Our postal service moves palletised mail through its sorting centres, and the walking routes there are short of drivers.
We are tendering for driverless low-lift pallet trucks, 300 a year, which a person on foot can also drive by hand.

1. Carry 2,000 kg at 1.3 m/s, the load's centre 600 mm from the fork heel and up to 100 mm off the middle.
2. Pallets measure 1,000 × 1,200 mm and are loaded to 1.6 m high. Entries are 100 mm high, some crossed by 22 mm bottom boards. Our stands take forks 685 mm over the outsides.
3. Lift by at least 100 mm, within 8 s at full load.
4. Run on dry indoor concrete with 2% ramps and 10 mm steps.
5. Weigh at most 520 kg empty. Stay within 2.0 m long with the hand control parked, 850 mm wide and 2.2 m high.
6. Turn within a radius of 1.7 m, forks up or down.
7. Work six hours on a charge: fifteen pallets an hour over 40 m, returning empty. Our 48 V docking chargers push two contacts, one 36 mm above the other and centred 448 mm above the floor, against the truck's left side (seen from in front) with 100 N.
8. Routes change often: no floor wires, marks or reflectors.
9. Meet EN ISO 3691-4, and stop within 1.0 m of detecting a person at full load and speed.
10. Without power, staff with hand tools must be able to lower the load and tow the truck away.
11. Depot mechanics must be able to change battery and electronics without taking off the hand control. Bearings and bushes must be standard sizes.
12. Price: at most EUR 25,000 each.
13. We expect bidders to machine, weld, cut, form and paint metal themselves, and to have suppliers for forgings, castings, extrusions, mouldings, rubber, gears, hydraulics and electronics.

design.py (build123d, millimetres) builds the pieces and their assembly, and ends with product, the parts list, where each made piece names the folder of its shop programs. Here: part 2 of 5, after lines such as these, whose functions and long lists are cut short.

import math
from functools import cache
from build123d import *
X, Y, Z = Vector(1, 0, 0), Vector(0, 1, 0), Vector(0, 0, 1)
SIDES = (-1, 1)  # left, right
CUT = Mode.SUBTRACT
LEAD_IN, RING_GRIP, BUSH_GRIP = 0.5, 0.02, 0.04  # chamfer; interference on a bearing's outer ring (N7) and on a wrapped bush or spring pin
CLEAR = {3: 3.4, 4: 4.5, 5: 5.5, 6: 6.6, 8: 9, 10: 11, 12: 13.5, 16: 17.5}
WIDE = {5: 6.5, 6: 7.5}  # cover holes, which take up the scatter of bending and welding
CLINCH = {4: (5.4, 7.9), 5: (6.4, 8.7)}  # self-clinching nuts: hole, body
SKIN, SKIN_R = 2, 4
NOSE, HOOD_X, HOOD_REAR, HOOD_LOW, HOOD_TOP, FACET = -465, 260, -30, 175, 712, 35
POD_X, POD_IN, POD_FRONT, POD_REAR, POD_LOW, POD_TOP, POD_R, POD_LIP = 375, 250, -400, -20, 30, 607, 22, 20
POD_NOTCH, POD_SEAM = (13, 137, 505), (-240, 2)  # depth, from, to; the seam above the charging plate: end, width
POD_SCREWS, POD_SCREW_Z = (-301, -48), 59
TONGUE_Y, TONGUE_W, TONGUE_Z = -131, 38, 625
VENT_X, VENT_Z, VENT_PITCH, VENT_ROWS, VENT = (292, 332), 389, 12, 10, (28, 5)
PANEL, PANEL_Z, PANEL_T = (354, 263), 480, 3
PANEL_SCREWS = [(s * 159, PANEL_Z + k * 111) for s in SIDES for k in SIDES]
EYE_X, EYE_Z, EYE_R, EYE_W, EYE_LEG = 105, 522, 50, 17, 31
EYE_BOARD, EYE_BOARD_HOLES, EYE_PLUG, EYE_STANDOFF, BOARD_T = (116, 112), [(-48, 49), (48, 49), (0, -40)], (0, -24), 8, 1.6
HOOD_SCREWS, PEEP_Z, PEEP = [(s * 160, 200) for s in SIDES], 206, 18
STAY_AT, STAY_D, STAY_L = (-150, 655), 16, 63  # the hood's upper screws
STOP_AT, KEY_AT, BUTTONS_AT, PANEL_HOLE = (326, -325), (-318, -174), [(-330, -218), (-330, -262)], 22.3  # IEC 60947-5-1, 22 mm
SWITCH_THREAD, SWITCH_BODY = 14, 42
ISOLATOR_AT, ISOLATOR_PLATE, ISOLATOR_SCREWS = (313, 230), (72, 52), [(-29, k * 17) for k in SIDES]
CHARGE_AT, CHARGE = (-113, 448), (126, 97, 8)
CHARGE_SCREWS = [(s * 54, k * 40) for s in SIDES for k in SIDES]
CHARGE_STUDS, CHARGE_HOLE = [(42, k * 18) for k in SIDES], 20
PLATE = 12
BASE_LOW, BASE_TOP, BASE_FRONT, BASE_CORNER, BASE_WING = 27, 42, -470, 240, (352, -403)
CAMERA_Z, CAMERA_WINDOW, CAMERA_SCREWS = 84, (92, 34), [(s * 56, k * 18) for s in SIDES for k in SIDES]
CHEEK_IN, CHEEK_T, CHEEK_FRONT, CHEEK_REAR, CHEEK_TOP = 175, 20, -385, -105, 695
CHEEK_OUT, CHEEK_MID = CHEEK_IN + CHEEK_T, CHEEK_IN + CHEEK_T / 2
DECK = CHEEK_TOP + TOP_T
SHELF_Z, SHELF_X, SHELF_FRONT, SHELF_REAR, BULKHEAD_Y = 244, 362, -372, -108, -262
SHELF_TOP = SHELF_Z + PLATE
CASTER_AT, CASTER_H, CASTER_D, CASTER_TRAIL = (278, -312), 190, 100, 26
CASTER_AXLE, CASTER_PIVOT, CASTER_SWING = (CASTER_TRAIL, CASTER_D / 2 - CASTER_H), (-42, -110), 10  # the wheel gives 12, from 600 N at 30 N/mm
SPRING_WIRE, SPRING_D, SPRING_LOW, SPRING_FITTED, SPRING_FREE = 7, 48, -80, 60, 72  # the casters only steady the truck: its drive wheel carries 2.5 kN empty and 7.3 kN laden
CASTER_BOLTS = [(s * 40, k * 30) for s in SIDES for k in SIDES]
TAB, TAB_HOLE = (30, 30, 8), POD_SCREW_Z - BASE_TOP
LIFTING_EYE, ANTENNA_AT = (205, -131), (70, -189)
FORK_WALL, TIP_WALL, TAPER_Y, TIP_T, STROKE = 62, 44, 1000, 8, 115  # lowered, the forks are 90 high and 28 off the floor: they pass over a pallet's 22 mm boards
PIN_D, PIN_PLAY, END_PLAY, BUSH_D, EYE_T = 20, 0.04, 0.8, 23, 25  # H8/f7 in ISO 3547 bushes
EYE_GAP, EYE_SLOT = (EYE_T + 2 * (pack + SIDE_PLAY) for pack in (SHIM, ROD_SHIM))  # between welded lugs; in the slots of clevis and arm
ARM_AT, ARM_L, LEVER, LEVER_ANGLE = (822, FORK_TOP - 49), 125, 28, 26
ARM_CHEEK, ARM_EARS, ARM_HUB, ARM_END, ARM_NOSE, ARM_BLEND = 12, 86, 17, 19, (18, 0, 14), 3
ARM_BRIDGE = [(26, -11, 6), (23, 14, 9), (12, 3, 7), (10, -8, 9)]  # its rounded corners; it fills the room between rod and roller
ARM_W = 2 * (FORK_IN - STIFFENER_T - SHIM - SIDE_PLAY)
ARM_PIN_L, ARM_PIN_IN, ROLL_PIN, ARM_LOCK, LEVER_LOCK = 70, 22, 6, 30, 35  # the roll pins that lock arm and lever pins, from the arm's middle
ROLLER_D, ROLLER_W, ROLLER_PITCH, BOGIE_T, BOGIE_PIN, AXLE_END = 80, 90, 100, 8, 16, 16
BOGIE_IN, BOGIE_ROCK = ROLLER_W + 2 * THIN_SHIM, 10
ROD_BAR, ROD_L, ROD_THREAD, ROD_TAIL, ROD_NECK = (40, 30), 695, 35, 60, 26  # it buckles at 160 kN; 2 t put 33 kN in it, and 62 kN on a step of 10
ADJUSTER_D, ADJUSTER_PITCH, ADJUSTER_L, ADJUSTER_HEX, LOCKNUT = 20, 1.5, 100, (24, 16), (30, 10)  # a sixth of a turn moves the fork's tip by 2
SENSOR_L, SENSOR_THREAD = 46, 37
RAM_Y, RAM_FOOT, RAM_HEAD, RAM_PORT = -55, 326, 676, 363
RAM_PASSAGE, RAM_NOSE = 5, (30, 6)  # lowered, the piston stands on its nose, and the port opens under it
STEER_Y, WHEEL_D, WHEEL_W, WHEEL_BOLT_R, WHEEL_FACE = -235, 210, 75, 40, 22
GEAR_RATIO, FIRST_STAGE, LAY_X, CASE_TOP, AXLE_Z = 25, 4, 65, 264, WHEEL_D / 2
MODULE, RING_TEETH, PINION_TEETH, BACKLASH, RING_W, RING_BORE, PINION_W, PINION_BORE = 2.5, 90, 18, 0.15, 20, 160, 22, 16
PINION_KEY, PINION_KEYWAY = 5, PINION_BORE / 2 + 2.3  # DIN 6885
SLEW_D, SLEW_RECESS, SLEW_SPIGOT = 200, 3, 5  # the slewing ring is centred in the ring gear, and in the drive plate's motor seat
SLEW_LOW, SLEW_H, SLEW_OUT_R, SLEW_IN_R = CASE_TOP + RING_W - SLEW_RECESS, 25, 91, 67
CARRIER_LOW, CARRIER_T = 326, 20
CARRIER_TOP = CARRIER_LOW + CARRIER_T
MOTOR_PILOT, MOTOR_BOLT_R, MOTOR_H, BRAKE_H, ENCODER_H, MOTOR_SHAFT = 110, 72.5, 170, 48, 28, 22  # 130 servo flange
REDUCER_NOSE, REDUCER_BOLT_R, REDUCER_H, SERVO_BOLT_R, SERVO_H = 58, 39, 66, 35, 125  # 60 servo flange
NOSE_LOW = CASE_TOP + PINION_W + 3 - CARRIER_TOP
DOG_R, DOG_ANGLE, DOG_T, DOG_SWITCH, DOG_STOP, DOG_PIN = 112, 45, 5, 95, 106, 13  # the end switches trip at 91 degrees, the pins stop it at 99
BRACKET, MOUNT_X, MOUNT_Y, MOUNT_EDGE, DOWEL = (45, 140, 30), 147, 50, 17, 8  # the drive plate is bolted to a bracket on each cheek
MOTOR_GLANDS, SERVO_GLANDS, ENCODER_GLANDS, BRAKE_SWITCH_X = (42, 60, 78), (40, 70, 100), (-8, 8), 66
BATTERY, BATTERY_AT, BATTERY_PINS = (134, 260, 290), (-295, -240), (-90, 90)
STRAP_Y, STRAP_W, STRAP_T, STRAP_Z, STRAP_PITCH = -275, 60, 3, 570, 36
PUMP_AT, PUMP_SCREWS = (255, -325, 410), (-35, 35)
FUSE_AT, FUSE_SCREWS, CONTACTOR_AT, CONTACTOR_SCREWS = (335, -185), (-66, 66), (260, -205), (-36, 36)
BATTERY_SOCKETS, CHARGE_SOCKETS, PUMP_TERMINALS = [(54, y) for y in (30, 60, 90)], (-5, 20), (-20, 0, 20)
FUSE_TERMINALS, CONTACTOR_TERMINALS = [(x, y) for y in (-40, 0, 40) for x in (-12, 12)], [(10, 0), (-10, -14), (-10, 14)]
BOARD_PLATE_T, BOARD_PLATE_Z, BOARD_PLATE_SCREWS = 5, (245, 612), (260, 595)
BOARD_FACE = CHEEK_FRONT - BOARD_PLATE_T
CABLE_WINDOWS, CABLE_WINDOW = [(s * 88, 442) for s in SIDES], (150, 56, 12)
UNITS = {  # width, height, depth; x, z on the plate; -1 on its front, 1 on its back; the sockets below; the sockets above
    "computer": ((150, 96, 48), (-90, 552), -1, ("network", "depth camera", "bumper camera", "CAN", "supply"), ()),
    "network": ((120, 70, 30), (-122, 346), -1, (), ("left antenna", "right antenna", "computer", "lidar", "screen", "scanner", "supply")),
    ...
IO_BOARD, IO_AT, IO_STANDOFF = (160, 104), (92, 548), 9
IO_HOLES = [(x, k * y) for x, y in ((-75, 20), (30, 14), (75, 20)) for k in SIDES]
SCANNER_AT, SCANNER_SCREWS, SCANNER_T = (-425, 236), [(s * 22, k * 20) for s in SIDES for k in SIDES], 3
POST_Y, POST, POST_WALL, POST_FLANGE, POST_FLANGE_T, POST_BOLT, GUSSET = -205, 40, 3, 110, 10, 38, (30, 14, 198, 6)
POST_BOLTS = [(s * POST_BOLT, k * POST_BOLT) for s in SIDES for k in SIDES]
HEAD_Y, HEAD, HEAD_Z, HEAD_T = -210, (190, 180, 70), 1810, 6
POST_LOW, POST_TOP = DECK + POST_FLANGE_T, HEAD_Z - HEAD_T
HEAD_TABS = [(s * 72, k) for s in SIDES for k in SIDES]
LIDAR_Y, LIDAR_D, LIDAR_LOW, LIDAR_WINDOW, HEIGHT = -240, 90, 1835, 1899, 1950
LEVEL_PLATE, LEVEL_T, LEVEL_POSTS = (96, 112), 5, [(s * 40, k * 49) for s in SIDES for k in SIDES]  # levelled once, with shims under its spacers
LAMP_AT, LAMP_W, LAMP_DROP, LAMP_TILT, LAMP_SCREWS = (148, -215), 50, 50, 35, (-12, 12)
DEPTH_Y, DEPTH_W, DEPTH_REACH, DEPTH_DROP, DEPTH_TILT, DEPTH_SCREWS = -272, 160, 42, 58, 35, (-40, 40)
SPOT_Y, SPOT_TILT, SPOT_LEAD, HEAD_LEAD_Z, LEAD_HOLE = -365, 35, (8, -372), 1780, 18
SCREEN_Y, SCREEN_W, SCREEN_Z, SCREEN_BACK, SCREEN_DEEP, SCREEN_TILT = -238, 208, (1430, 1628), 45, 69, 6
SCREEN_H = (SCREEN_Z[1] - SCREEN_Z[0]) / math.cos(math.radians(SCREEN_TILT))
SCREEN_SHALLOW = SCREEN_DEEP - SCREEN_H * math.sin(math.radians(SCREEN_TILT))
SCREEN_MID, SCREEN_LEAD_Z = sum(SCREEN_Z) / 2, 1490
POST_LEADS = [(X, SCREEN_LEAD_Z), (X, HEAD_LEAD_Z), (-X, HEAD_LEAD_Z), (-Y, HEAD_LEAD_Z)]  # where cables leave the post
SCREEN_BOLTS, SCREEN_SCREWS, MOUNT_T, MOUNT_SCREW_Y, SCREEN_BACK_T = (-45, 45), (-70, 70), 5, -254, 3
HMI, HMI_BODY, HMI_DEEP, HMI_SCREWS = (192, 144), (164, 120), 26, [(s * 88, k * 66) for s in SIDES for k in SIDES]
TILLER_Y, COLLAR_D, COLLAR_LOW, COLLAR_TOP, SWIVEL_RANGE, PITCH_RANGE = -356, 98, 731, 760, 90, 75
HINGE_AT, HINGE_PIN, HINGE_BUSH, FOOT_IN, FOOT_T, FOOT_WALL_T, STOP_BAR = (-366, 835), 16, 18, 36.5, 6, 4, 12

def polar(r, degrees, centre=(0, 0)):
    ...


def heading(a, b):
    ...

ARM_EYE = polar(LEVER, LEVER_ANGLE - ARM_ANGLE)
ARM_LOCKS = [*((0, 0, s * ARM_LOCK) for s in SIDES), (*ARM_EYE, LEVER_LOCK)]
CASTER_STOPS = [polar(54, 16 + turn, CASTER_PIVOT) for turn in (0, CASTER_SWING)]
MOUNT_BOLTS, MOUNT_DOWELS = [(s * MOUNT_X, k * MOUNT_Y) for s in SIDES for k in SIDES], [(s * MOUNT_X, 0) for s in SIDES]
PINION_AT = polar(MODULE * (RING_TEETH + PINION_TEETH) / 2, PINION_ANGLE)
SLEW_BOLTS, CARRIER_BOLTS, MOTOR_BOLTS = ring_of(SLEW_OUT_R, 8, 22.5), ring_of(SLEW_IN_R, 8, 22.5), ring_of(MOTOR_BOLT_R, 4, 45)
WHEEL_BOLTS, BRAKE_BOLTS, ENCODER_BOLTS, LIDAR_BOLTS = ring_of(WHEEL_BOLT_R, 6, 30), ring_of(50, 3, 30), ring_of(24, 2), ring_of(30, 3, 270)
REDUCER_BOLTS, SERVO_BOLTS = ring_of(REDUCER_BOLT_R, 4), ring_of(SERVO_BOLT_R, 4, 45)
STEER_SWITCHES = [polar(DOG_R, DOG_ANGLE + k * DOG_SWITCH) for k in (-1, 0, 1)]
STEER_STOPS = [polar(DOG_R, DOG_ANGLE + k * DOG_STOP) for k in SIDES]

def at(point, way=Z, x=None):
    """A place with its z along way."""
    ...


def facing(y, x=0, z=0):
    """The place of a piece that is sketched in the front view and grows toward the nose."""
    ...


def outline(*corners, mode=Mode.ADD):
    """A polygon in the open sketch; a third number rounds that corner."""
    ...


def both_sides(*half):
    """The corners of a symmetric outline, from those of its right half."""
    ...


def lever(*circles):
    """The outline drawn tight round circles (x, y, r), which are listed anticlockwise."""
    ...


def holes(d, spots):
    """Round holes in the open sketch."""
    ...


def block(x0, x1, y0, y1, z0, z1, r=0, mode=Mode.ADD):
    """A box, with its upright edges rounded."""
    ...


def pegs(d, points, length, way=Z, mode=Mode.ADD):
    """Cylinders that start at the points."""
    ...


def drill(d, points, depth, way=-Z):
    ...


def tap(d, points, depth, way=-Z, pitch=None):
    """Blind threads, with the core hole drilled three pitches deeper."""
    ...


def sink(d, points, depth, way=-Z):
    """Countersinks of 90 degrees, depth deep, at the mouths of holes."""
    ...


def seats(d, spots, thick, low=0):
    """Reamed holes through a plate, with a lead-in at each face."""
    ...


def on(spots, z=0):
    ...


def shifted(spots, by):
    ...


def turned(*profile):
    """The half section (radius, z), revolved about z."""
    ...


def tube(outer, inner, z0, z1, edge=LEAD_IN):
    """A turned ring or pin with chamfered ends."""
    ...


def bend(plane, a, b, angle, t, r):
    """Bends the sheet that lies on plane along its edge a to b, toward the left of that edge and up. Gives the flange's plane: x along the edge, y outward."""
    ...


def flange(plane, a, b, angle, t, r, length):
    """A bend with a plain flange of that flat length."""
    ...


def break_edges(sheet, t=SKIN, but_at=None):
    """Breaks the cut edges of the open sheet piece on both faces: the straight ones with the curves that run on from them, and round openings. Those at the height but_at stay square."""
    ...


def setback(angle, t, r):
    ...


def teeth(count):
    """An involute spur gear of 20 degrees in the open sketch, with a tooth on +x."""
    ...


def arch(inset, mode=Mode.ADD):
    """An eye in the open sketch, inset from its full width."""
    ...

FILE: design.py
def make_push_rod():  # x along it, z across the truck
    wide, high = ROD_BAR
    with BuildPart() as rod:
        block(0, ROD_L, -high / 2, high / 2, -wide / 2, wide / 2)
        tap(ADJUSTER_D, [(0, 0, 0)], ROD_THREAD, X, ADJUSTER_PITCH)  # left-hand
    return rod.part


def make_rod_eye():
    with BuildPart() as eye:
        with BuildSketch():
            Circle(17)
            Rectangle(ROD_TAIL, ROD_NECK, align=(Align.MAX, Align.CENTER))
        extrude(amount=EYE_T)
        seats(BUSH_D, [(0, 0)], EYE_T)
    return eye.part


def make_roller_arm(drilled=True):
    """x along the arm from its pivot, z across the truck."""
    hub, half = (0, 0, ARM_HUB), ARM_W / 2
    with BuildPart() as arm:
        with BuildSketch():
            lever(*ARM_BRIDGE)
        extrude(amount=EYE_SLOT / 2)
        pegs(ARM_L, [(0, 0, EYE_SLOT / 2)], (ARM_EARS - EYE_SLOT) / 2)
        fillet(arm.faces().filter_by(Plane.XY).sort_by(Axis.Z)[1].inner_wires()[0].edges(), ARM_BLEND)
        with BuildSketch():
            lever(hub, *ARM_BRIDGE[:2], (*ARM_EYE, 16))
        extrude(amount=ARM_EARS / 2, mode=Mode.INTERSECT)
        with BuildSketch(Plane.XY.offset(EYE_SLOT / 2)):
            lever(hub, ARM_NOSE)
        extrude(amount=half - ARM_CHEEK - EYE_SLOT / 2)
        with BuildSketch(Plane.XY.offset(half - ARM_CHEEK)):
            lever(hub, (ARM_L, 0, ARM_END))
        extrude(amount=ARM_CHEEK)
        with BuildSketch(Plane.XZ.shift_origin((ARM_NOSE[0], 0, half - ARM_CHEEK))):  # a blend where the cheek's load is greatest
            Rectangle(ARM_NOSE[2] + ARM_BLEND, ARM_BLEND, align=(Align.MIN, Align.MAX))
            holes(2 * ARM_BLEND, [(ARM_NOSE[2] + ARM_BLEND, -ARM_BLEND)])
        revolve(axis=Axis((ARM_NOSE[0], 0, 0), Z))
        drill(PIN_D + 4, [(*ARM_EYE, ARM_EARS / 2)], 4, Z)  # cast room for the countersink
        mirror(about=Plane.XY)
        if drilled:
            seats(PIN_D, [(0, 0)], ARM_W, -half)
            seats(PIN_D, [ARM_EYE], ARM_EARS, -ARM_EARS / 2)
            seats(BOGIE_PIN, [(ARM_L, 0)], ARM_W, -half)
            drill(ROLL_PIN, [(-2 * ARM_HUB, y, z) for _, y, z in ARM_LOCKS], 4 * ARM_HUB, X)
    return arm.part


def make_bogie_plate():
    ends = [(s * ROLLER_PITCH / 2, 0) for s in SIDES]
    with BuildPart() as plate:
        with BuildSketch():
            lever(*((*e, 19) for e in ends))
        extrude(amount=BOGIE_T)
        seats(AXLE_END, ends, BOGIE_T)
        seats(HINGE_BUSH, [(0, 0)], BOGIE_T)
    return plate.part


def make_roller_axle():
    half, end = BOGIE_IN / 2, (AXLE_END + 0.04) / 2
    side = [(end - 0.5, half + BOGIE_T), (end, half + BOGIE_T - 0.5), (end, half), (9.5, half), (10, half - 0.5)]  # 6204 seats
    with BuildPart() as axle:
        turned((0, half + BOGIE_T), *side, *((r, -z) for r, z in reversed(side)), (0, -half - BOGIE_T))
    return axle.part


def make_load_roller():
    r, half = ROLLER_D / 2, ROLLER_W / 2
    seat = (47 - RING_GRIP) / 2
    side = [(20, half - 14), (seat, half - 14), (seat, half), (r - 3, half), (r, half - 3)]
    with BuildPart() as roller:
        turned(*side, *((q, -z) for q, z in reversed(side)))
    return roller.part


def make_ram_barrel():  # 50 bore, G1/4 port
    with BuildPart() as barrel:
        pegs(60, [(0, 0, 26)], 164)
        pegs(44, [(-EYE_T / 2, 0, 0)], EYE_T, X)
        block(-EYE_T / 2, EYE_T / 2, -22, 22, 0, 26)
        pegs(22, [(20, 0, RAM_PORT - RAM_FOOT)], 25, X)
        drill(50, [(0, 0, 34)], STROKE + 22, Z)
        drill(RAM_PASSAGE, [(20, 0, RAM_PORT - RAM_FOOT)], 25, X)
        drill(35.1, [(0, 0, 190)], 20)
        drill(PIN_D, [(-EYE_T / 2, 0, 0)], EYE_T, X)
    return barrel.part


def make_ram_rod():
    low = RAM_FOOT + 34 + STROKE - RAM_HEAD
    with BuildPart() as rod:
        pegs(RAM_NOSE[0], [(0, 0, low)], RAM_NOSE[1])
        pegs(49.9, [(0, 0, low + RAM_NOSE[1])], 22 - RAM_NOSE[1])
        pegs(35, [(0, 0, low + 22)], -low - 22 - 28)
        pegs(44, [(-EYE_T / 2, 0, 0)], EYE_T, X)
        block(-EYE_T / 2, EYE_T / 2, -14, 14, -28, 0)
        drill(PIN_D, [(-EYE_T / 2, 0, 0)], EYE_T, X)
    return rod.part


# ---------------------------------------------------------------- drive unit

def make_drive_plate():
    left_front, left_rear, right_front, right_rear = ((*bolt, MOUNT_EDGE) for bolt in MOUNT_BOLTS)
    with BuildPart() as plate:
        with BuildSketch():
            lever(right_front, right_rear, (88, 82, 24), (-88, 82, 24), left_rear, left_front, (*PINION_AT, 48), (80, -92, 24))
            holes(CLEAR[12], MOUNT_BOLTS)
            holes(DOWEL + 0.2, MOUNT_DOWELS)
            holes(8, MOTOR_BOLTS)
            holes(CLEAR[8], CARRIER_BOLTS)
            holes(5, shifted(REDUCER_BOLTS, PINION_AT))
            holes(12, STEER_SWITCHES)
        extrude(amount=CARRIER_T)
        seats(MOTOR_PILOT, [(0, 0)], CARRIER_T)
        seats(REDUCER_NOSE, [PINION_AT], CARRIER_T)
        seats(DOG_PIN, STEER_STOPS, CARRIER_T)
        sink(CLEAR[8], on(CARRIER_BOLTS, CARRIER_T), 4.7)
    return plate.part


def make_ring_gear():
    with BuildPart() as gear:
        with BuildSketch():
            teeth(RING_TEETH)
            holes(CLEAR[8], SLEW_BOLTS)
        extrude(amount=RING_W)
        drill(RING_BORE, [(0, 0, 0)], RING_W, Z)
        sink(RING_BORE, [(0, 0, 0)], 1, Z)
        drill(SLEW_D, [(0, 0, RING_W)], SLEW_RECESS)
        sink(SLEW_D, [(0, 0, RING_W)], LEAD_IN)
    return gear.part


def make_pinion():
    with BuildPart() as gear:
        with BuildSketch():
            teeth(PINION_TEETH)
            Rectangle(PINION_KEYWAY, PINION_KEY, align=(Align.MIN, Align.CENTER), mode=CUT)
        extrude(amount=PINION_W)
        drill(PINION_BORE, [(0, 0, 0)], PINION_W, Z)
        sink(PINION_BORE, [(0, 0, PINION_W)], LEAD_IN)
    return gear.part


def make_steering_dog():
    bolt = polar(SLEW_OUT_R, 22.5)
    with BuildPart() as dog:
        with BuildSketch():
            outline((82, -12), (68, -46, 3), (93, -46, 5), (104, -8, 4), (DOG_R + 8, -8, 3), (DOG_R + 8, 8, 3), (104, 8, 4), (93, 46, 5), (68, 46, 3), (82, 12))
            holes(CLEAR[8], [bolt, (bolt[0], -bolt[1])])
        extrude(amount=DOG_T)
    return dog.part


def make_gearbox_case():
    with BuildPart() as case:
        pegs(200, [(0, 0, 216)], CASE_TOP - 216)
        pegs(RING_BORE - 0.06, [(0, 0, CASE_TOP)], 6)
        pegs(116, [(LAY_X, 0, 216)], 40)
        with BuildSketch(Plane.YZ.offset(44)):
            lever((0, AXLE_Z, 72), (0, 190, 52))
        extrude(amount=54)
        pegs(84, [(98, 0, AXLE_Z)], 8, X)
        drill(106, [(LAY_X, 0, 224)], 24, Z)
        drill(36.1, [(0, 0, CASE_TOP + 6)], 48)
        drill(22.1, [(LAY_X, 0, 226)], 70)
        drill(130, [(52, 0, AXLE_Z)], 39, X)
        drill(40.1, [(44, 0, AXLE_Z)], 56, X)
        drill(8, on(SLEW_BOLTS, CASE_TOP), 15)
    return case.part


def make_gearbox_input():
    with BuildPart() as sleeve:
        pegs(25, [(0, 0, 222.1)], 28)
        pegs(36, [(0, 0, 250)], 60)
        drill(MOTOR_SHAFT, [(0, 0, 310)], 40)
        sink(MOTOR_SHAFT, [(0, 0, 310)], 1)
        block(0, 14, -3, 3, 270, 310, mode=CUT)
    return sleeve.part


def make_gearbox_layshaft():
    with BuildPart() as shaft:
        turned((0, 148), (8, 148), (10.5, 168), (11, 168), (11, 224.1), (52, 224.1), (52, 247.9), (0, 247.9))
    return shaft.part


def make_gearbox_output():  # z along the axle
    with BuildPart() as shaft:
        turned((0, WHEEL_FACE - 8), (25, WHEEL_FACE - 8), (25, WHEEL_FACE), (55, WHEEL_FACE), (55, 43.8), (20, 43.8), (20, 77), (62.5, 77), (62.5, 90.8), (20, 90.8), (20, 99.8), (0, 99.8))
        drill(10, on(WHEEL_BOLTS, WHEEL_FACE), 20, Z)
    return shaft.part


def make_drive_wheel():
    r, half = WHEEL_D / 2, WHEEL_W / 2
    with BuildPart() as wheel:
        turned((25.03, WHEEL_FACE - 12), (72, WHEEL_FACE - 12), (78, -half), (r - 5, -half), (r, 5 - half), (r, half - 5), (r - 5, half), (76, half), (72, WHEEL_FACE), (25.03, WHEEL_FACE))
        drill(CLEAR[10], on(WHEEL_BOLTS, WHEEL_FACE), 12)
    return wheel.part


def make_slewing_outer():
    r = (SLEW_D - 0.02) / 2
    with BuildPart() as ring:
        turned((80, 0), (r - 0.5, 0), (r, 0.5), (r, SLEW_H), (80, SLEW_H), (80, 19), (84, 15), (80, 11))
        drill(CLEAR[8], on(SLEW_BOLTS), SLEW_H, Z)
    return ring.part


def make_slewing_inner():
    top, pilot = CARRIER_LOW - SLEW_LOW, (MOTOR_PILOT - 0.02) / 2
    with BuildPart() as ring:
        turned((50, 5), (79.9, 5), (79.9, 11), (83.9, 15), (79.9, 19), (79.9, SLEW_H), (76, SLEW_H + 5), (76, top), (pilot, top), (pilot, top + SLEW_SPIGOT - 0.5), (pilot - 0.5, top + SLEW_SPIGOT), (50, top + SLEW_SPIGOT))
        drill(8, on(CARRIER_BOLTS, top), 20)
    return ring.part


def make_traction_stator():
    with BuildPart() as stator:
        with BuildSketch():
            Rectangle(130, 130)
            Circle(84, mode=Mode.INTERSECT)
            holes(CLEAR[8], MOTOR_BOLTS)
        extrude(amount=12)
        pegs(MOTOR_PILOT - 0.04, [(0, 0, -5)], 5)
        pegs(124, [(0, 0, 12)], MOTOR_H - 12)
        block(-18, 18, -72, -55, MOTOR_GLANDS[0] - 14, MOTOR_GLANDS[-1] + 14, 3)  # terminal box
        pegs(15, [(0, -72, z) for z in MOTOR_GLANDS], 8, -Y)
        drill(71, [(0, 0, 20)], MOTOR_H - 40, Z)
        drill(MOTOR_SHAFT + 0.1, [(0, 0, -5)], MOTOR_H + 5, Z)
        drill(5, on(BRAKE_BOLTS, MOTOR_H), 12)
    return stator.part


def make_traction_rotor():
    low = 272 - CARRIER_TOP
    with BuildPart() as rotor:
        tube(MOTOR_SHAFT, 0, low, MOTOR_H + 30)
        pegs(70, [(0, 0, 20.1)], MOTOR_H - 40.2)
        pegs(8, [(0, 0, MOTOR_H)], BRAKE_H + 18)
        block(0, 13.5, -2.98, 2.98, low + 3, low + 33)  # its key
    return rotor.part


def make_brake():
    with BuildPart() as brake:
        tube(118, 23, 0, BRAKE_H, 2)
        pegs(10, [(0, -55, 24)], 12, -Y)
        block(55, BRAKE_SWITCH_X + 8, -14, 14, 14, 34, 2)  # the switch that feels the armature, whether coil or hand has lifted it
        pegs(10, [(BRAKE_SWITCH_X, -14, 24)], 8, -Y)
        with BuildSketch(Plane.XY.offset(4)):  # the hand release, reached through the left cheek's window; it latches, to push a dead truck away
            Circle(66)
            Circle(58, mode=CUT)
            Rectangle(66, 132, align=(Align.MAX, Align.CENTER), mode=Mode.INTERSECT)
        extrude(amount=12)
        with Locations(at((-63, 0, 11), (-1, 0, 1))):
            Cylinder(4, 70, align=(Align.CENTER, Align.CENTER, Align.MIN))
            with Locations((0, 0, 70)):
                Sphere(12)
        drill(86, [(0, 0, 6)], 10, Z)
        drill(CLEAR[5], on(BRAKE_BOLTS), BRAKE_H, Z)
        drill(3, on(ENCODER_BOLTS, BRAKE_H), 10)
    return brake.part


def make_brake_disc():
    with BuildPart() as disc:
        tube(84, MOTOR_SHAFT, 6.2, 15.8, 0)
    return disc.part


def make_motor_encoder():
    with BuildPart() as encoder:
        pegs(58, [(0, 0, 0)], 4)
        pegs(40, [(0, 0, 4)], ENCODER_H - 4)
        pegs(10, [(x, -12, 16) for x in ENCODER_GLANDS], 18, -Y)
        drill(9, [(0, 0, 0)], 20, Z)
        drill(CLEAR[3], on(ENCODER_BOLTS), 4, Z)
    return encoder.part


def make_reducer_case():
    with BuildPart() as case:
        pegs(REDUCER_NOSE - 0.04, [(0, 0, NOSE_LOW)], -NOSE_LOW)
        pegs(92, [(0, 0, 0)], 10)
        pegs(64, [(0, 0, 10)], REDUCER_H - 22)
        block(-30, 30, -30, 30, REDUCER_H - 12, REDUCER_H, 5)
        drill(20.1, [(0, 0, NOSE_LOW)], REDUCER_H - NOSE_LOW, Z)
        drill(46, [(0, 0, 4)], 40, Z)
        drill(CLEAR[5], on(REDUCER_BOLTS), 10, Z)
        drill(5, on(SERVO_BOLTS, REDUCER_H), 12)
    return case.part


def make_reducer_output():
    low = CASE_TOP - 1 - CARRIER_TOP
    with BuildPart() as shaft:
        turned((0, low + 0.5), (PINION_BORE / 2 - 0.01, low + 0.5), (PINION_BORE / 2 - 0.01, low + PINION_W), (10, low + PINION_W), (10, 4.1), (22.5, 4.1), (22.5, 24), (0, 24))
        block(0, PINION_KEYWAY - 0.3, -PINION_KEY / 2 + 0.01, PINION_KEY / 2 - 0.01, low + 2, low + PINION_W - 2)  # its key
        drill(6, [(0, 0, low + 0.5)], 17, Z)
    return shaft.part


def make_reducer_input():
    with BuildPart() as sun:
        turned((0, 24.2), (15, 24.2), (15, 43.9), (10, 43.9), (10, REDUCER_H - 2), (7, REDUCER_H - 2), (7, 38), (0, 38))
    return sun.part


def make_steering_stator():  # with its encoder under the top cap
    with BuildPart() as stator:
        block(-30, 30, -30, 30, 0, 8, 5)
        pegs(58, [(0, 0, 8)], SERVO_H - 8)
        pegs(14, [(0, 20, z) for z in SERVO_GLANDS], 20, Y)
        drill(33, [(0, 0, 10)], 80, Z)
        drill(14.1, [(0, 0, 0)], 110, Z)
        drill(CLEAR[5], on(SERVO_BOLTS), 8, Z)
    return stator.part


def make_steering_rotor():
    with BuildPart() as rotor:
        tube(14, 0, -26, 105)
        pegs(32, [(0, 0, 10.1)], 79.8)
    return rotor.part


def make_caster_plate():
    with BuildPart() as plate:
        block(-50, 50, -42, 42, -5, 0, 8)
        turned((0, -5), (34, -5), (34, -11), (10, -11), (10, -20), (16, -20), (16, -23), (0, -23))
        drill(CLEAR[8], on(CASTER_BOLTS), 5)
    return plate.part


def make_caster_fork():
    (y, z), ends = CASTER_PIVOT, [Vector(stop) for stop in CASTER_STOPS]
    with BuildPart() as fork:
        with BuildSketch(Plane.YZ.offset(25.5), Plane.YZ.offset(-30.5)):
            outline((-17, -19.9), (-30, -56), (y - 12, z + 12, 10), (y - 12, z - 12, 10), (26, z - 2, 8), (26, -50), (17, -19.9))
            with Locations((ends[0] + ends[1]) / 2):
                SlotOverall(math.dist(*CASTER_STOPS) + 10, 11, rotation=heading(*CASTER_STOPS), mode=CUT)
        extrude(amount=5)
        tube(70, 20.1, -19.9, -11.1, 0)
        pegs(12, [(-30.5, y, z)], 61, X)
    return fork.part


def make_caster_arm():
    seat = SPRING_D / 2
    with BuildPart() as arm:
        with BuildSketch(Plane.YZ.offset(20), Plane.YZ.offset(-25)):
            lever((*CASTER_PIVOT, 12), (*CASTER_AXLE, 13), (seat - 6, SPRING_LOW - 6, 6), (6 - seat, SPRING_LOW - 6, 6))
            holes(12.1, [CASTER_PIVOT])
        extrude(amount=5)
        block(-20, 20, -seat, seat, SPRING_LOW - 6, SPRING_LOW)
        pegs(SPRING_D - 2 * SPRING_WIRE - 2, [(0, 0, SPRING_LOW)], 4)
        pegs(12, [(-25, *CASTER_AXLE)], 50, X)
        pegs(10, [(x, *CASTER_STOPS[0]) for x in (-30.5, 25)], 5.5, X)
    return arm.part


def make_spring():
    with BuildPart() as spring:
        tube(SPRING_D, SPRING_D - 2 * SPRING_WIRE, 0, SPRING_FITTED, 0)
    return spring.part


def make_caster_wheel():
    with BuildPart() as wheel:
        tube(CASTER_D, 12.1, -19.8, 19.8, 4)
    return wheel.part


# ---------------------------------------------------------------- power and electronics

def make_battery():
    w, l, h = BATTERY
    with BuildPart() as battery:
        block(-w / 2, w / 2, -l / 2, l / 2, 0, h, 8)
        fillet(battery.edges().group_by(Axis.Z)[-1], 4)
        pegs(12, [(0, y, 0) for y in BATTERY_PINS], 8, -Z)
        pegs(18, on(BATTERY_SOCKETS, h), 10)
        pegs(18, [(x, l / 2, 90) for x in CHARGE_SOCKETS], 6, Y)
    return battery.part


def make_battery_strap():  # lies on its top face, z down, x from the battery's outer side
    t, top = STRAP_T, SHELF_TOP + BATTERY[2] + STRAP_T
    start, end, half = t, SHELF_X - CHEEK_OUT - 2 * t, STRAP_W / 2
    with BuildPart() as strap:
        block(start, end, -half, half, 0, t)
        flange(Plane.XY, (start, -half), (start, half), 90, t, t, top - SHELF_Z + 4 - 2 * t)
        flange(Plane.XY, (end, half), (end, -half), -90, t, t, STRAP_Z + 12 - top - t)
        drill(CLEAR[6], [(-t, k * STRAP_PITCH / 2, top - SHELF_Z - PLATE / 2) for k in SIDES], t, X)
        drill(CLEAR[6], [(end + t, k * STRAP_PITCH / 2, top - STRAP_Z) for k in SIDES], t, X)
    return strap.part


def make_pump_manifold():  # pump, check, relief and flow valves; G1/4 port
    with BuildPart() as manifold:
        block(CHEEK_OUT - PUMP_AT[0], 60, -55, 55, -25, 25, 4)
        pegs(22, [(35, 55, 0)], 15, Y)
        drill(10, [(CHEEK_OUT - PUMP_AT[0], y, 0) for y in PUMP_SCREWS], 20, X)
    return manifold.part


def make_oil_tank():
    with BuildPart() as tank:
        tube(108, 0, -148, -25, 8)
    return tank.part


def make_pump_motor():  # with its start contactor
    with BuildPart() as motor:
        tube(82, 0, 25, 170, 3)
        block(-30, 30, 30, 70, 105, 150, 4)
        pegs(14, [(x, 55, 105) for x in PUMP_TERMINALS], 10, -Z)
    return motor.part


def make_lowering_valve():
    with BuildPart() as valve:
        pegs(36, [(60, 0, 0)], 42, X)
        pegs(12, [(80, 0, 10)], 20)
        pegs(16, [(102, 0, 0)], 8, X)  # the knob that lowers the forks of a dead truck
    return valve.part


def make_fuse_block():
    with BuildPart() as fuse:
        block(-22, 22, -73, 73, 0, 4, 4)
        block(-22, 22, -58, 58, 4, 36, 4)
        pegs(13, on(FUSE_TERMINALS, 36), 8)
        pegs(10, [(-22, 20, 20)], 6, -X)
        drill(CLEAR[5], [(0, y, 0) for y in FUSE_SCREWS], 4, Z)
    return fuse.part


def make_contactor():
    with BuildPart() as contactor:
        block(-43, 43, -12, 12, 0, 4, 6)
        tube(56, 0, 0, 58, 2)
        pegs(13, on(CONTACTOR_TERMINALS, 58), 8)
        pegs(10, [(0, 24, 30)], 11, Y)
        drill(CLEAR[5], [(x, 0, 0) for x in CONTACTOR_SCREWS], 4, Z)
    return contactor.part


def unit_screws(name):
    (w, h, _), *_ = UNITS[name]
    return [(s * (w / 2 + 5), s * (h / 2 - 8)) for s in SIDES]


def unit_sockets(name):
    """Each socket's root, the way that it looks, and its diameter."""
    (w, h, deep), _, _, *rows = UNITS[name]
    pitch = lambda row: round((w - 4) / len(row))
    return {label: (Vector(pitch(row) * (k - (len(row) - 1) / 2), s * h / 2, round(deep / 2)), Y * s, min(pitch(row) - 1, 15)) for s, row in zip(SIDES, rows) for k, label in enumerate(row) if label}


def unit_place(name):
    _, (x, z), face, *_ = UNITS[name]
    return facing(BOARD_FACE, x, z) if face < 0 else at((x, CHEEK_FRONT, z), Y, -X)


def make_unit(name, fins=0):  # a boxed module with two flanges and rows of keyed sockets
    (w, h, deep), *_ = UNITS[name]
    with BuildPart() as unit:
        block(-w / 2 - 10, w / 2 + 10, -h / 2, h / 2, 0, 4, 2)
        block(-w / 2, w / 2, -h / 2, h / 2, 4, deep, 3)
        for k in range(fins):
            block((x := w * ((k + 0.5) / fins - 0.5)) - 3, x + 3, -h / 2, h / 2, deep - 6, deep, mode=CUT)
        for root, way, d in unit_sockets(name).values():
            pegs(d, [root - way * 2], 10, way)
        drill(CLEAR[4], on(unit_screws(name)), 4, Z)
    return unit.part


def make_electronics_plate():
    with BuildPart() as plate:
        with BuildSketch():
            outline(*both_sides((CHEEK_OUT, BOARD_PLATE_Z[0], 5), (CHEEK_OUT, BOARD_PLATE_Z[1], 5)))
            holes(CLEAR[6], [(s * CHEEK_MID, z) for s in SIDES for z in BOARD_PLATE_SCREWS])
            with Locations(*CABLE_WINDOWS):
                RectangleRounded(*CABLE_WINDOW, mode=CUT)
            for name, (_, centre, face, *_) in UNITS.items():
                holes(4, shifted([(-face * x, y) for x, y in unit_screws(name)], centre))
            holes(4.2, shifted(IO_HOLES, IO_AT))
        extrude(amount=BOARD_PLATE_T)
    return plate.part


def make_window_trim(w, h, r, t):
    with BuildPart() as trim:
        block(-w / 2 - 4, w / 2 + 4, -h / 2 - 4, h / 2 + 4, t, t + 1.5, r + 4)
        block(-w / 2, w / 2, -h / 2, h / 2, 0, t, r)
        block(-w / 2 + 2, w / 2 - 2, -h / 2 + 2, h / 2 - 2, 0, t + 2, r - 2, CUT)
    return trim.part


def make_io_board():
    with BuildPart() as board:
        with BuildSketch():
            RectangleRounded(*IO_BOARD, 3)
            holes(3.2, IO_HOLES)
        extrude(amount=BOARD_T)
    return board.part


def make_eye_board():
    with BuildPart() as board:
        with BuildSketch():
            RectangleRounded(*EYE_BOARD, 3)
            holes(3.2, EYE_BOARD_HOLES)
        extrude(amount=BOARD_T)
    return board.part


def make_scanner_bracket():  # lies on its underside, y from the scanner's axis
    t, front, rear = SCANNER_T, NOSE + SKIN - SCANNER_AT[0], BOARD_FACE - SCANNER_AT[0]
    with BuildPart() as bracket:
        with BuildSketch():
            outline(*both_sides((CHEEK_OUT, front + 2 * t), (CHEEK_OUT, rear - 2 * t)))
            holes(CLEAR[3], SCANNER_SCREWS)
            with Locations(*((s * 100, 0) for s in SIDES)):
                SlotOverall(90, 28, mode=CUT)
        extrude(amount=t)
        flange(Plane.XY, (CHEEK_OUT, front + 2 * t), (-CHEEK_OUT, front + 2 * t), -90, t, t, 46)
        flange(Plane.XY, (-CHEEK_OUT, rear - 2 * t), (CHEEK_OUT, rear - 2 * t), 90, t, t, 30)
        drill(CLINCH[5][0], [(x, front, z - SCANNER_AT[1]) for x, z in HOOD_SCREWS], t, Y)
        drill(PEEP + 4, [(0, front, PEEP_Z - SCANNER_AT[1])], t, Y)
        drill(CLEAR[6], [(s * CHEEK_MID, rear, BOARD_PLATE_SCREWS[0] - SCANNER_AT[1]) for s in SIDES], t, -Y)
    return bracket.part


def make_scanner():  # hangs head down, with its window in the slot
    with BuildPart() as scanner:
        block(-30, 30, -30, 30, -60, 0, 5)
        turned((0, -60), (27, -60), (23, -101), (0, -101))
        pegs(11, [(30, y, -30) for y in (-10, 10)], 8, X)
        drill(3, on(SCANNER_SCREWS), 8)
    return scanner.part


def make_bumper_camera():  # z toward the nose, from the bumper's inner face
    with BuildPart() as camera:
        block(-63, 63, -25, 25, -8, 0, 4)
        block(-48, 48, -18, 18, -30, -8, 4)
        with BuildSketch():
            RectangleRounded(CAMERA_WINDOW[0] - 2, CAMERA_WINDOW[1] - 2, 4)
        extrude(amount=3)
        drill(14, [(x, 0, 3) for x in (-28, 0, 28)], 1.5)
        pegs(11, [(-48, 0, -20)], 8, -X)
        drill(4, on(CAMERA_SCREWS), 8)
    return camera.part

def make_barrel_sensor(d):  # a threaded sensor with its face at z = 0 and a hexagon behind
    with BuildPart() as sensor:
        pegs(d, [(0, 0, 0)], SENSOR_THREAD)
        with BuildSketch(Plane.XY.offset(SENSOR_THREAD)):
            RegularPolygon(d / 2 + 2, 6)
        extrude(amount=5)
        pegs(d - 4, [(0, 0, 0)], SENSOR_L)
    return sensor.part


# ---------------------------------------------------------------- covers

FACET_BACK = setback(45, SKIN, SKIN_R)
FACET_L, FLAT_X = FACET * math.sqrt(2) - 2 * FACET_BACK, HOOD_X - FACET - FACET_BACK


def make_hood(brushed=True):
    """The front, facets and sides, which draw off forward from under the lid; lies on its front face, z into the truck."""
    top, eave = DECK - HOOD_LOW, HOOD_TOP - FACET - 1.5 - HOOD_LOW
    start = FACET + FACET_BACK
    with BuildPart() as hood:
        with BuildSketch():
            outline((-FLAT_X, HOOD_LOW), (0, HOOD_LOW), (0, DECK), (-FLAT_X, DECK))
        extrude(amount=SKIN)
        facet = bend(Plane.XY, (-FLAT_X, HOOD_LOW), (-FLAT_X, DECK - 1.6), 45, SKIN, SKIN_R)
        with BuildSketch(facet):
            outline((0, 0), (top - 1.6, 0), (eave + 1.2, FACET_L), (0, FACET_L))
        extrude(amount=SKIN)
        with BuildSketch(bend(facet, (0, FACET_L), (eave, FACET_L), 45, SKIN, SKIN_R)):
            pod, rear, step = POD_FRONT - 0.5 - NOSE - start, HOOD_REAR - NOSE - start, POD_TOP + 1 - HOOD_LOW
            outline((0, 0), (eave, 0), (eave, rear), (step, rear), (step, pod, POD_R), (0, pod))
            holes(WIDE[5], [(STAY_AT[1] - HOOD_LOW, STAY_AT[0] - NOSE - start)])
        extrude(amount=SKIN)
        mirror(about=Plane.YZ)
        if brushed:
            break_edges(hood)
        with BuildSketch():
            with Locations(*((s * EYE_X, EYE_Z) for s in SIDES)):
                arch(1.5)
                with Locations(*EYE_BOARD_HOLES):
                    Circle(2.1)
            with Locations(*PANEL_SCREWS):
                Circle(CLINCH[4][0] / 2)
            with Locations(*HOOD_SCREWS):
                Circle(WIDE[5] / 2)
            with Locations((0, PEEP_Z)):
                RectangleRounded(PEEP, PEEP, 2)
        extrude(amount=SKIN, mode=CUT)
    return hood.part


def make_hood_lid(brushed=True):
    """Lies on its top face, z down."""
    deep = HOOD_REAR - NOSE
    with BuildPart() as lid:
        block(-FLAT_X, 0, NOSE, HOOD_REAR, 0, SKIN)
        with BuildSketch(bend(Plane.XY, (-FLAT_X, NOSE + 1), (-FLAT_X, HOOD_REAR), 45, SKIN, SKIN_R)):
            outline((1.5, 0), (deep - 1, 0), (deep - 1, FACET_L + FACET_BACK), (FACET - 0.5, FACET_L + FACET_BACK))
        extrude(amount=SKIN)
        mirror(about=Plane.YZ)
        block(-POST_FLANGE / 2 - 1, POST_FLANGE / 2 + 1, POST_Y - POST_FLANGE / 2 - 1, POST_Y + POST_FLANGE / 2 + 1, 0, SKIN, 9, CUT)
        drill(COLLAR_D + 2, [(0, TILLER_Y, 0)], SKIN, Z)
        drill(CLEAR[16], [(s * LIFTING_EYE[0], LIFTING_EYE[1], 0) for s in SIDES], SKIN, Z)
        drill(CLEAR[8], [(s * ANTENNA_AT[0], ANTENNA_AT[1], 0) for s in SIDES], SKIN, Z)
        if brushed:
            break_edges(lid)
    return lid.part


@cache
def pod_shell():
    """The left pod on its side face: x is the truck's y, y is up, z into the truck."""
    front, top, r, reach = POD_FRONT + POD_R, POD_TOP - POD_R, POD_R - SKIN, POD_X - POD_R - POD_IN
    (deep, low, high), seam = POD_NOTCH, top - POD_LIP - 0.5
    with BuildPart() as pod:
        with BuildSketch():
            outline((front, POD_LOW), (POD_REAR, POD_LOW, 3), (POD_REAR, low - 12), (POD_REAR - deep, low), (POD_REAR - deep, high), (POD_REAR, high), (POD_REAR, top), (front, top))
            holes(WIDE[5], [(y, POD_SCREW_Z) for y in POD_SCREWS])
        extrude(amount=SKIN)
        with BuildSketch(bend(Plane.XY, (front, POD_LOW), (front, top), 90, SKIN, r)):
            outline((BASE_TOP + 1 - POD_LOW, 0), (seam - POD_LOW, 0), (seam - POD_LOW, reach), (BASE_TOP + 1 - POD_LOW, reach))
            with Locations(*((VENT_Z + k * VENT_PITCH - POD_LOW, POD_X - POD_R - x) for x in VENT_X for k in range(VENT_ROWS))):
                SlotOverall(*VENT, rotation=90, mode=CUT)
        extrude(amount=SKIN)
        roof = flange(Plane.XY, (front, top), (POD_REAR, top), 90, SKIN, r, reach)
        flange(roof, (0, 0.5), (0, reach), 90, SKIN, r, POD_LIP)
        start, end, tip = TONGUE_Y - TONGUE_W / 2 - front, TONGUE_Y + TONGUE_W / 2 - front, POD_X - POD_R - CHEEK_OUT - 2 * SKIN
        with BuildSketch(roof):
            outline((start, reach), (end, reach), (end, tip), (start, tip))
        extrude(amount=SKIN)
        flange(roof, (start, tip), (end, tip), -90, SKIN, SKIN, TONGUE_Z + 10 - POD_TOP - SKIN)
        drill(WIDE[6], [(TONGUE_Y, TONGUE_Z, POD_X - CHEEK_OUT)], SKIN)
    return pod.part


def make_left_pod(brushed=True):
    shell = pod_shell()
    with BuildPart() as pod:
        add(shell)
        drill(PANEL_HOLE, [(y, POD_TOP, POD_X + x) for x, y in ((-STOP_AT[0], STOP_AT[1]), KEY_AT, *BUTTONS_AT)], SKIN, -Y)
        drill(WIDE[6], on(shifted(CHARGE_SCREWS, CHARGE_AT)), SKIN, Z)
        drill(CHARGE_HOLE, on(shifted(CHARGE_STUDS, CHARGE_AT)), SKIN, Z)
        with BuildSketch(), Locations((POD_REAR, POD_NOTCH[2] - POD_SEAM[1] / 2)):
            SlotOverall(2 * (POD_REAR - POD_SEAM[0]), POD_SEAM[1])
        extrude(amount=SKIN, mode=CUT)
        if brushed:
            break_edges(pod, but_at=POD_R)  # where the rolled edges end, at the ball corner and the base plate
    return pod.part


def make_right_pod(brushed=True):
    shell = mirror(pod_shell(), Plane.YZ)
    with BuildPart() as pod:
        add(shell)
        drill(PANEL_HOLE, [(-STOP_AT[1], POD_TOP, POD_X - STOP_AT[0])], SKIN, -Y)
        drill(PANEL_HOLE, [(-POD_FRONT, ISOLATOR_AT[1], POD_X - ISOLATOR_AT[0])], SKIN, -X)
        drill(CLEAR[4], [(-POD_FRONT, z, POD_X - x) for x, z in shifted(ISOLATOR_SCREWS, ISOLATOR_AT)], SKIN, -X)
        if brushed:
            break_edges(pod, but_at=POD_R)  # where the rolled edges end, at the ball corner and the base plate
    return pod.part


def make_ball_corner():
    with BuildPart() as corner:
        with BuildSketch(Plane.XZ):
            Circle(POD_R)
            Circle(POD_R - SKIN, mode=CUT)
            Rectangle(POD_R, POD_R, align=Align.MIN, mode=Mode.INTERSECT)
        revolve(axis=Axis.Z, revolution_arc=90)
    return corner.part


def make_face_panel():
    with BuildPart() as panel:
        with BuildSketch():
            RectangleRounded(*PANEL, 22)
            with Locations(*((s * EYE_X, EYE_Z - PANEL_Z) for s in SIDES)):
                arch(0, CUT)
            holes(5, shifted(PANEL_SCREWS, (0, -PANEL_Z)))
        extrude(amount=PANEL_T)
    return panel.part


def make_eye_lens():
    with BuildPart() as lens:
        with BuildSketch():
            arch(0.1)
        extrude(amount=PANEL_T)
    return lens.part


def make_isolator_plate():
    with BuildPart() as plate:
        with BuildSketch():
            RectangleRounded(*ISOLATOR_PLATE, 4)
            holes(PANEL_HOLE, [(0, 0)])
            holes(CLEAR[4], ISOLATOR_SCREWS)
        extrude(amount=SKIN)
    return plate.part


def panel_switch(*head):
    """A 22 mm operator: its head stands on z = 0, thread and contacts below."""
    turned((0, -SWITCH_BODY), (10, -SWITCH_BODY), (10, -SWITCH_THREAD), (11, -SWITCH_THREAD), (11, 0), *head)


def make_stop_button():
    with BuildPart() as button:
        panel_switch((14.5, 0), (14.5, 9), (10, 11), (10, 19), (19, 20), (19, 27), (14, 32), (6, 33), (0, 33))
    return button.part


def make_stop_guard():
    with BuildPart() as guard:
        turned((11.15, 0), (33, 0), (31, 26), (28.5, 26), (28, 2), (11.15, 2))
        block(-17, 17, -40, 40, 13, 30, mode=CUT)
    return guard.part


def make_key_switch():
    with BuildPart() as switch:
        panel_switch((15, 0), (15, 8), (12, 12), (0, 12))
        block(-1.2, 1.2, -4, 4, 12, 20)
        pegs(22, [(-3, 0, 27)], 6, X)
    return switch.part


def make_push_button():
    with BuildPart() as button:
        panel_switch((14.5, 0), (14.5, 8), (13, 11), (11, 11), (11, 13), (0, 13))
    return button.part


def make_isolator():
    with BuildPart() as lock:
        panel_switch((14, 0), (13, 5), (9, 5), (9, 3), (0, 3))
        block(-1, 1, -6, 6, 0, 3, mode=CUT)
    return lock.part


def make_charge_plate():
    w, h, t = CHARGE
    with BuildPart() as plate:
        block(-w / 2, w / 2, -h / 2, h / 2, -t, 0, 3)
        pegs(17, on(CHARGE_STUDS), 10)
        block(-49, 49, -35, 35, -t, -t + 3, 3, CUT)
        for _, y in CHARGE_STUDS:
            block(-46, 46, y - 14, y + 14, -t, -t + 3, 2)
        drill(CLEAR[5], on(CHARGE_SCREWS), t)
        sink(CLEAR[5], on(CHARGE_SCREWS, -t), 3, Z)
    return plate.part


def make_lifting_eye():  # DIN 580 M16: a pair lifts 1,000 kg on slings at 45 degrees, in the plane of the rings
    with BuildPart() as eye:
        turned((0, -27), (8, -27), (8, 0), (17.5, 0), (15, 10), (0, 10))
        with Locations(Pos(0, 0, 31) * Rot(90, 0, 0)):
            Torus(24.5, 7)
    return eye.part


def make_antenna():
    with BuildPart() as antenna:
        turned((0, -19), (4, -19), (4, 0), (9, 0), (9, 6), (7, 8), (6, 18), (4, 19), (0, 19))
    return antenna.part


# ---------------------------------------------------------------- post and sensor head

def make_post():
    with BuildPart() as post:
        with BuildSketch():
            RectangleRounded(POST, POST, 2 * POST_WALL)
            RectangleRounded(POST - 2 * POST_WALL, POST - 2 * POST_WALL, POST_WALL, mode=CUT)
        extrude(amount=POST_TOP - POST_LOW)
        for way, z in POST_LEADS:
            drill(LEAD_HOLE, [way * POST / 2 + Z * (z - POST_LOW)], POST_WALL, -way)
    return post.part


def make_lead_bush(hole, wall):
    r = hole / 2
    with BuildPart() as bush:
        turned((7, -wall - 1), (r, -wall), (r, 0), (r + 2, 0), (r + 2, 1), (r + 1, 2), (7, 2))
    return bush.part


def make_post_flange():
    with BuildPart() as plate:
        with BuildSketch():
            RectangleRounded(POST_FLANGE, POST_FLANGE, 8)
            RectangleRounded(POST - 2 * POST_WALL, POST - 2 * POST_WALL, POST_WALL, mode=CUT)
            holes(CLEAR[10], POST_BOLTS)
        extrude(amount=POST_FLANGE_T)
    return plate.part


def make_post_gusset():
    foot, tip, high, t = GUSSET
    with BuildPart() as gusset:
        with BuildSketch():
            outline((0, 6), (6, 0), (foot, 0), (tip, high, 4), (0, high))
        extrude(amount=t)
    return gusset.part


def make_head_plate(brushed=True):
    (w, l, _), (lamp_x, lamp_y) = HEAD, LAMP_AT
    front = HEAD_Y - l / 2
    with BuildPart() as plate:
        with BuildSketch():
            outline(*both_sides((16, SPOT_Y - 14, 6), (24, front, 6), (w / 2, front, 3), (w / 2, lamp_y - 24, 4), (lamp_x + 17, lamp_y - 24, 6), (lamp_x + 17, lamp_y + 24, 6), (w / 2, lamp_y + 24, 4), (w / 2, front + l, 3)))
            with Locations((0, POST_Y)):
                RectangleRounded(POST - 2 * POST_WALL, POST - 2 * POST_WALL, POST_WALL, mode=CUT)
            holes(5, shifted(LEVEL_POSTS, (0, LIDAR_Y)) + [(x, DEPTH_Y) for x in DEPTH_SCREWS] + [(s * lamp_x, lamp_y + y) for s in SIDES for y in LAMP_SCREWS])
            holes(CLEAR[6], [(0, SPOT_Y)])
            holes(6, both_sides(SPOT_LEAD))  # for the lamp's gland and its locating peg
        extrude(amount=HEAD_T)
        if brushed:
            break_edges(plate, HEAD_T)
    return plate.part


def make_head_cover():
    """Lies on its top face, z down."""
    (w, l, h), corner = HEAD, 2 * SKIN
    x, y = w / 2 - corner, l / 2 - corner
    with BuildPart() as cover:
        block(-x, x, -y, y, 0, SKIN)
        for a, b in (((-x, -y), (-x, y)), ((-x, y), (x, y)), ((x, y), (x, -y)), ((x, -y), (-x, -y))):
            with BuildSketch(bend(Plane.XY, a, b, 90, SKIN, SKIN)):
                long, lap = math.dist(a, b), SKIN - 0.2
                outline((0, 0), (long, 0), (long + lap, 2 * SKIN), (long + lap, h - corner), (-lap, h - corner), (-lap, 2 * SKIN))
            extrude(amount=SKIN)
        with BuildSketch(), Locations((0, LIDAR_Y - HEAD_Y - l / 2)):  # open in front of the lidar
            SlotCenterToCenter(l, LIDAR_D + 2, rotation=90)
        extrude(amount=h, mode=CUT)
        for tab_x, k in HEAD_TABS:
            drill(WIDE[5], [(tab_x, k * l / 2, h - TAB_HOLE)], SKIN, -Y * k)
    return cover.part


def make_levelling_plate():
    with BuildPart() as plate:
        with BuildSketch():
            RectangleRounded(*LEVEL_PLATE, 8)
            holes(CLEAR[5], LEVEL_POSTS)
            holes(CLEAR[4], LIDAR_BOLTS)
        extrude(amount=LEVEL_T)
    return plate.part


def make_lidar_base():
    with BuildPart() as lidar:
        tube(LIDAR_D, 0, 0, LIDAR_WINDOW - LIDAR_LOW, 1)
        pegs(12, [(0, 40, 20)], 12, Y)
        drill(4, on(LIDAR_BOLTS), 10, Z)
    return lidar.part


def make_lidar_window():
    with BuildPart() as window:
        pegs(LIDAR_D, [(0, 0, 0)], HEIGHT - LIDAR_WINDOW)
        fillet(window.edges().sort_by(Axis.Z)[-1], 4)
    return window.part


def stirrup(inside, reach, drop, screws):
    """A U bracket on its web, z down; the pivots lie reach ahead and drop below."""
    half = inside / 2 - SKIN
    with BuildPart() as bracket:
        with BuildSketch():
            outline((-half, -13), (0, -13), (0, 13), (-half, 13))
        extrude(amount=SKIN)
        with BuildSketch(bend(Plane.XY, (-half, -13), (-half, 13), 90, SKIN, SKIN)):
            pivot = (13 - reach, drop - 2 * SKIN)
            outline((0, 0), (26, 0), (26, 10), (pivot[0] + 11, pivot[1] - 6), (pivot[0] + 11, pivot[1] + 11, 8), (pivot[0] - 11, pivot[1] + 11, 8), (pivot[0] - 11, pivot[1] - 8), (0, 10))
            holes(CLEAR[5], [pivot])
        extrude(amount=SKIN)
        mirror(about=Plane.YZ)
        drill(CLEAR[5], [(x, 0, 0) for x in screws], SKIN, Z)
    return bracket.part


def make_lamp_bracket():
    return stirrup(LAMP_W, 0, LAMP_DROP, LAMP_SCREWS)


def make_camera_bracket():
    return stirrup(DEPTH_W, DEPTH_REACH, DEPTH_DROP, DEPTH_SCREWS)


def make_marker_lamp():  # shines along z, pivots about x
    with BuildPart() as lamp:
        block(-LAMP_W / 2, LAMP_W / 2, -24, 24, -22, 28, 6)
        drill(34, [(0, 0, 28)], 3)
        for y in (-12, 12):
            block(-LAMP_W / 2, LAMP_W / 2, y - 3, y + 3, -22, -16, mode=CUT)
        pegs(9, [(0, 0, -22)], 6, -Z)
        for s in SIDES:
            drill(5, [(s * LAMP_W / 2, 0, 0)], 10, -X * s)
    return lamp.part


def make_depth_camera():  # looks along z, pivots about x
    with BuildPart() as camera:
        block(-DEPTH_W / 2, DEPTH_W / 2, -16, 16, -20, 20, 7)
        with BuildSketch(Plane.XY.offset(20)):
            SlotOverall(104, 20)
        extrude(amount=-2, mode=CUT)
        pegs(12, [(x, 0, 18) for x in (-38, 0, 38)], 1.5)
        pegs(10, [(-10, 0, -20)], 6, -Z)
        for s in SIDES:
            drill(5, [(s * DEPTH_W / 2, 0, 0)], 10, -X * s)
    return camera.part


def make_spot_lamp():  # on its own foot
    way, centre = Vector(0, *polar(1, 180 + SPOT_TILT)), Vector(0, -48, 27)
    with BuildPart() as lamp:
        with Locations(at(centre, way)):
            add(Solid.revolve(Face(Wire.make_polygon([(r, 0, z) for r, z in ((0, -26), (20, -26), (31, -10), (33, 14), (33, 20), (27, 20), (27, 17), (12, 19), (0, 19))])), 360, Axis.Z))
        block(-13, 13, -11, 11, 0, 12, 3)
        with BuildSketch(Plane.YZ.offset(-7)):
            outline((-8, 10), (8, 10), (-22, 42), (-34, 30))
        extrude(amount=14)
        pegs(5.9, [(-SPOT_LEAD[0], SPOT_LEAD[1] - SPOT_Y, 0)], 4, -Z)
        drill(6, [(0, 0, 0)], 10, Z)
    return lamp.part


def make_screen_housing():
    """Lies on its sloping face, y up the slope, z toward the post."""
    upper, lower, corner = 90 - SCREEN_TILT, 90 + SCREEN_TILT, 2 * SKIN
    x, top, low = SCREEN_W / 2 - corner, SCREEN_H / 2 - setback(upper, SKIN, SKIN), setback(lower, SKIN, SKIN) - SCREEN_H / 2
    sin, cos = math.sin(math.radians(SCREEN_TILT)), math.cos(math.radians(SCREEN_TILT))
    with BuildPart() as housing:
        block(-x, 0, low, top, 0, SKIN)
        for a, b, angle, deep in (((-x, top), (0, top), upper, SCREEN_SHALLOW), ((0, low), (-x, low), lower, SCREEN_DEEP)):
            leg = flange(Plane.XY, a, b, angle, SKIN, SKIN, deep - setback(angle, SKIN, SKIN))
            with BuildSketch(leg):
                with Locations((x + SCREEN_SCREWS[0] if a[0] else -SCREEN_SCREWS[0], deep - setback(angle, SKIN, SKIN) - 14)):
                    Circle(2)
            extrude(amount=SKIN, mode=CUT)
        with BuildSketch(bend(Plane.XY, (-x, low), (-x, top), 90, SKIN, SKIN)):
            foot, head = -SCREEN_H / 2 - low, SCREEN_H / 2 - low
            outline((0, 0), (top - low, 0), (head + 8 * sin, 8 - corner), (head + SCREEN_SHALLOW * sin, SCREEN_SHALLOW * cos - corner), (foot + SCREEN_DEEP * sin, SCREEN_DEEP * cos - corner), (foot + 8 * sin, 8 - corner))
        extrude(amount=SKIN)
        mirror(about=Plane.YZ)
        block(-HMI_BODY[0] / 2 - 0.5, HMI_BODY[0] / 2 + 0.5, -HMI_BODY[1] / 2 - 0.5, HMI_BODY[1] / 2 + 0.5, 0, SKIN, 3, CUT)
        drill(CLEAR[4], on(HMI_SCREWS), SKIN, Z)
    return housing.part


def make_screen_back():
    """Lies on its back: x is the truck's y, y is up."""
    t = SCREEN_BACK_T
    x, y = SCREEN_W / 2 - SKIN - 0.5, (SCREEN_Z[1] - SCREEN_Z[0]) / 2 - SKIN - 2 * t
    with BuildPart() as back:
        with BuildSketch():
            Rectangle(2 * x, 2 * y)
            holes(CLEAR[5], [(MOUNT_SCREW_Y - SCREEN_Y, z) for z in SCREEN_BOLTS])
            holes(LEAD_HOLE, [(POST_Y - SCREEN_Y, SCREEN_LEAD_Z - SCREEN_MID)])
        extrude(amount=t)
        for k in SIDES:
            flange(Plane.XY, (-k * x, k * y), (k * x, k * y), 90, t, t, 17)
            drill(3, [(u, k * (y + 2 * t), 14) for u in SCREEN_SCREWS], t, -Y * k)
    return back.part
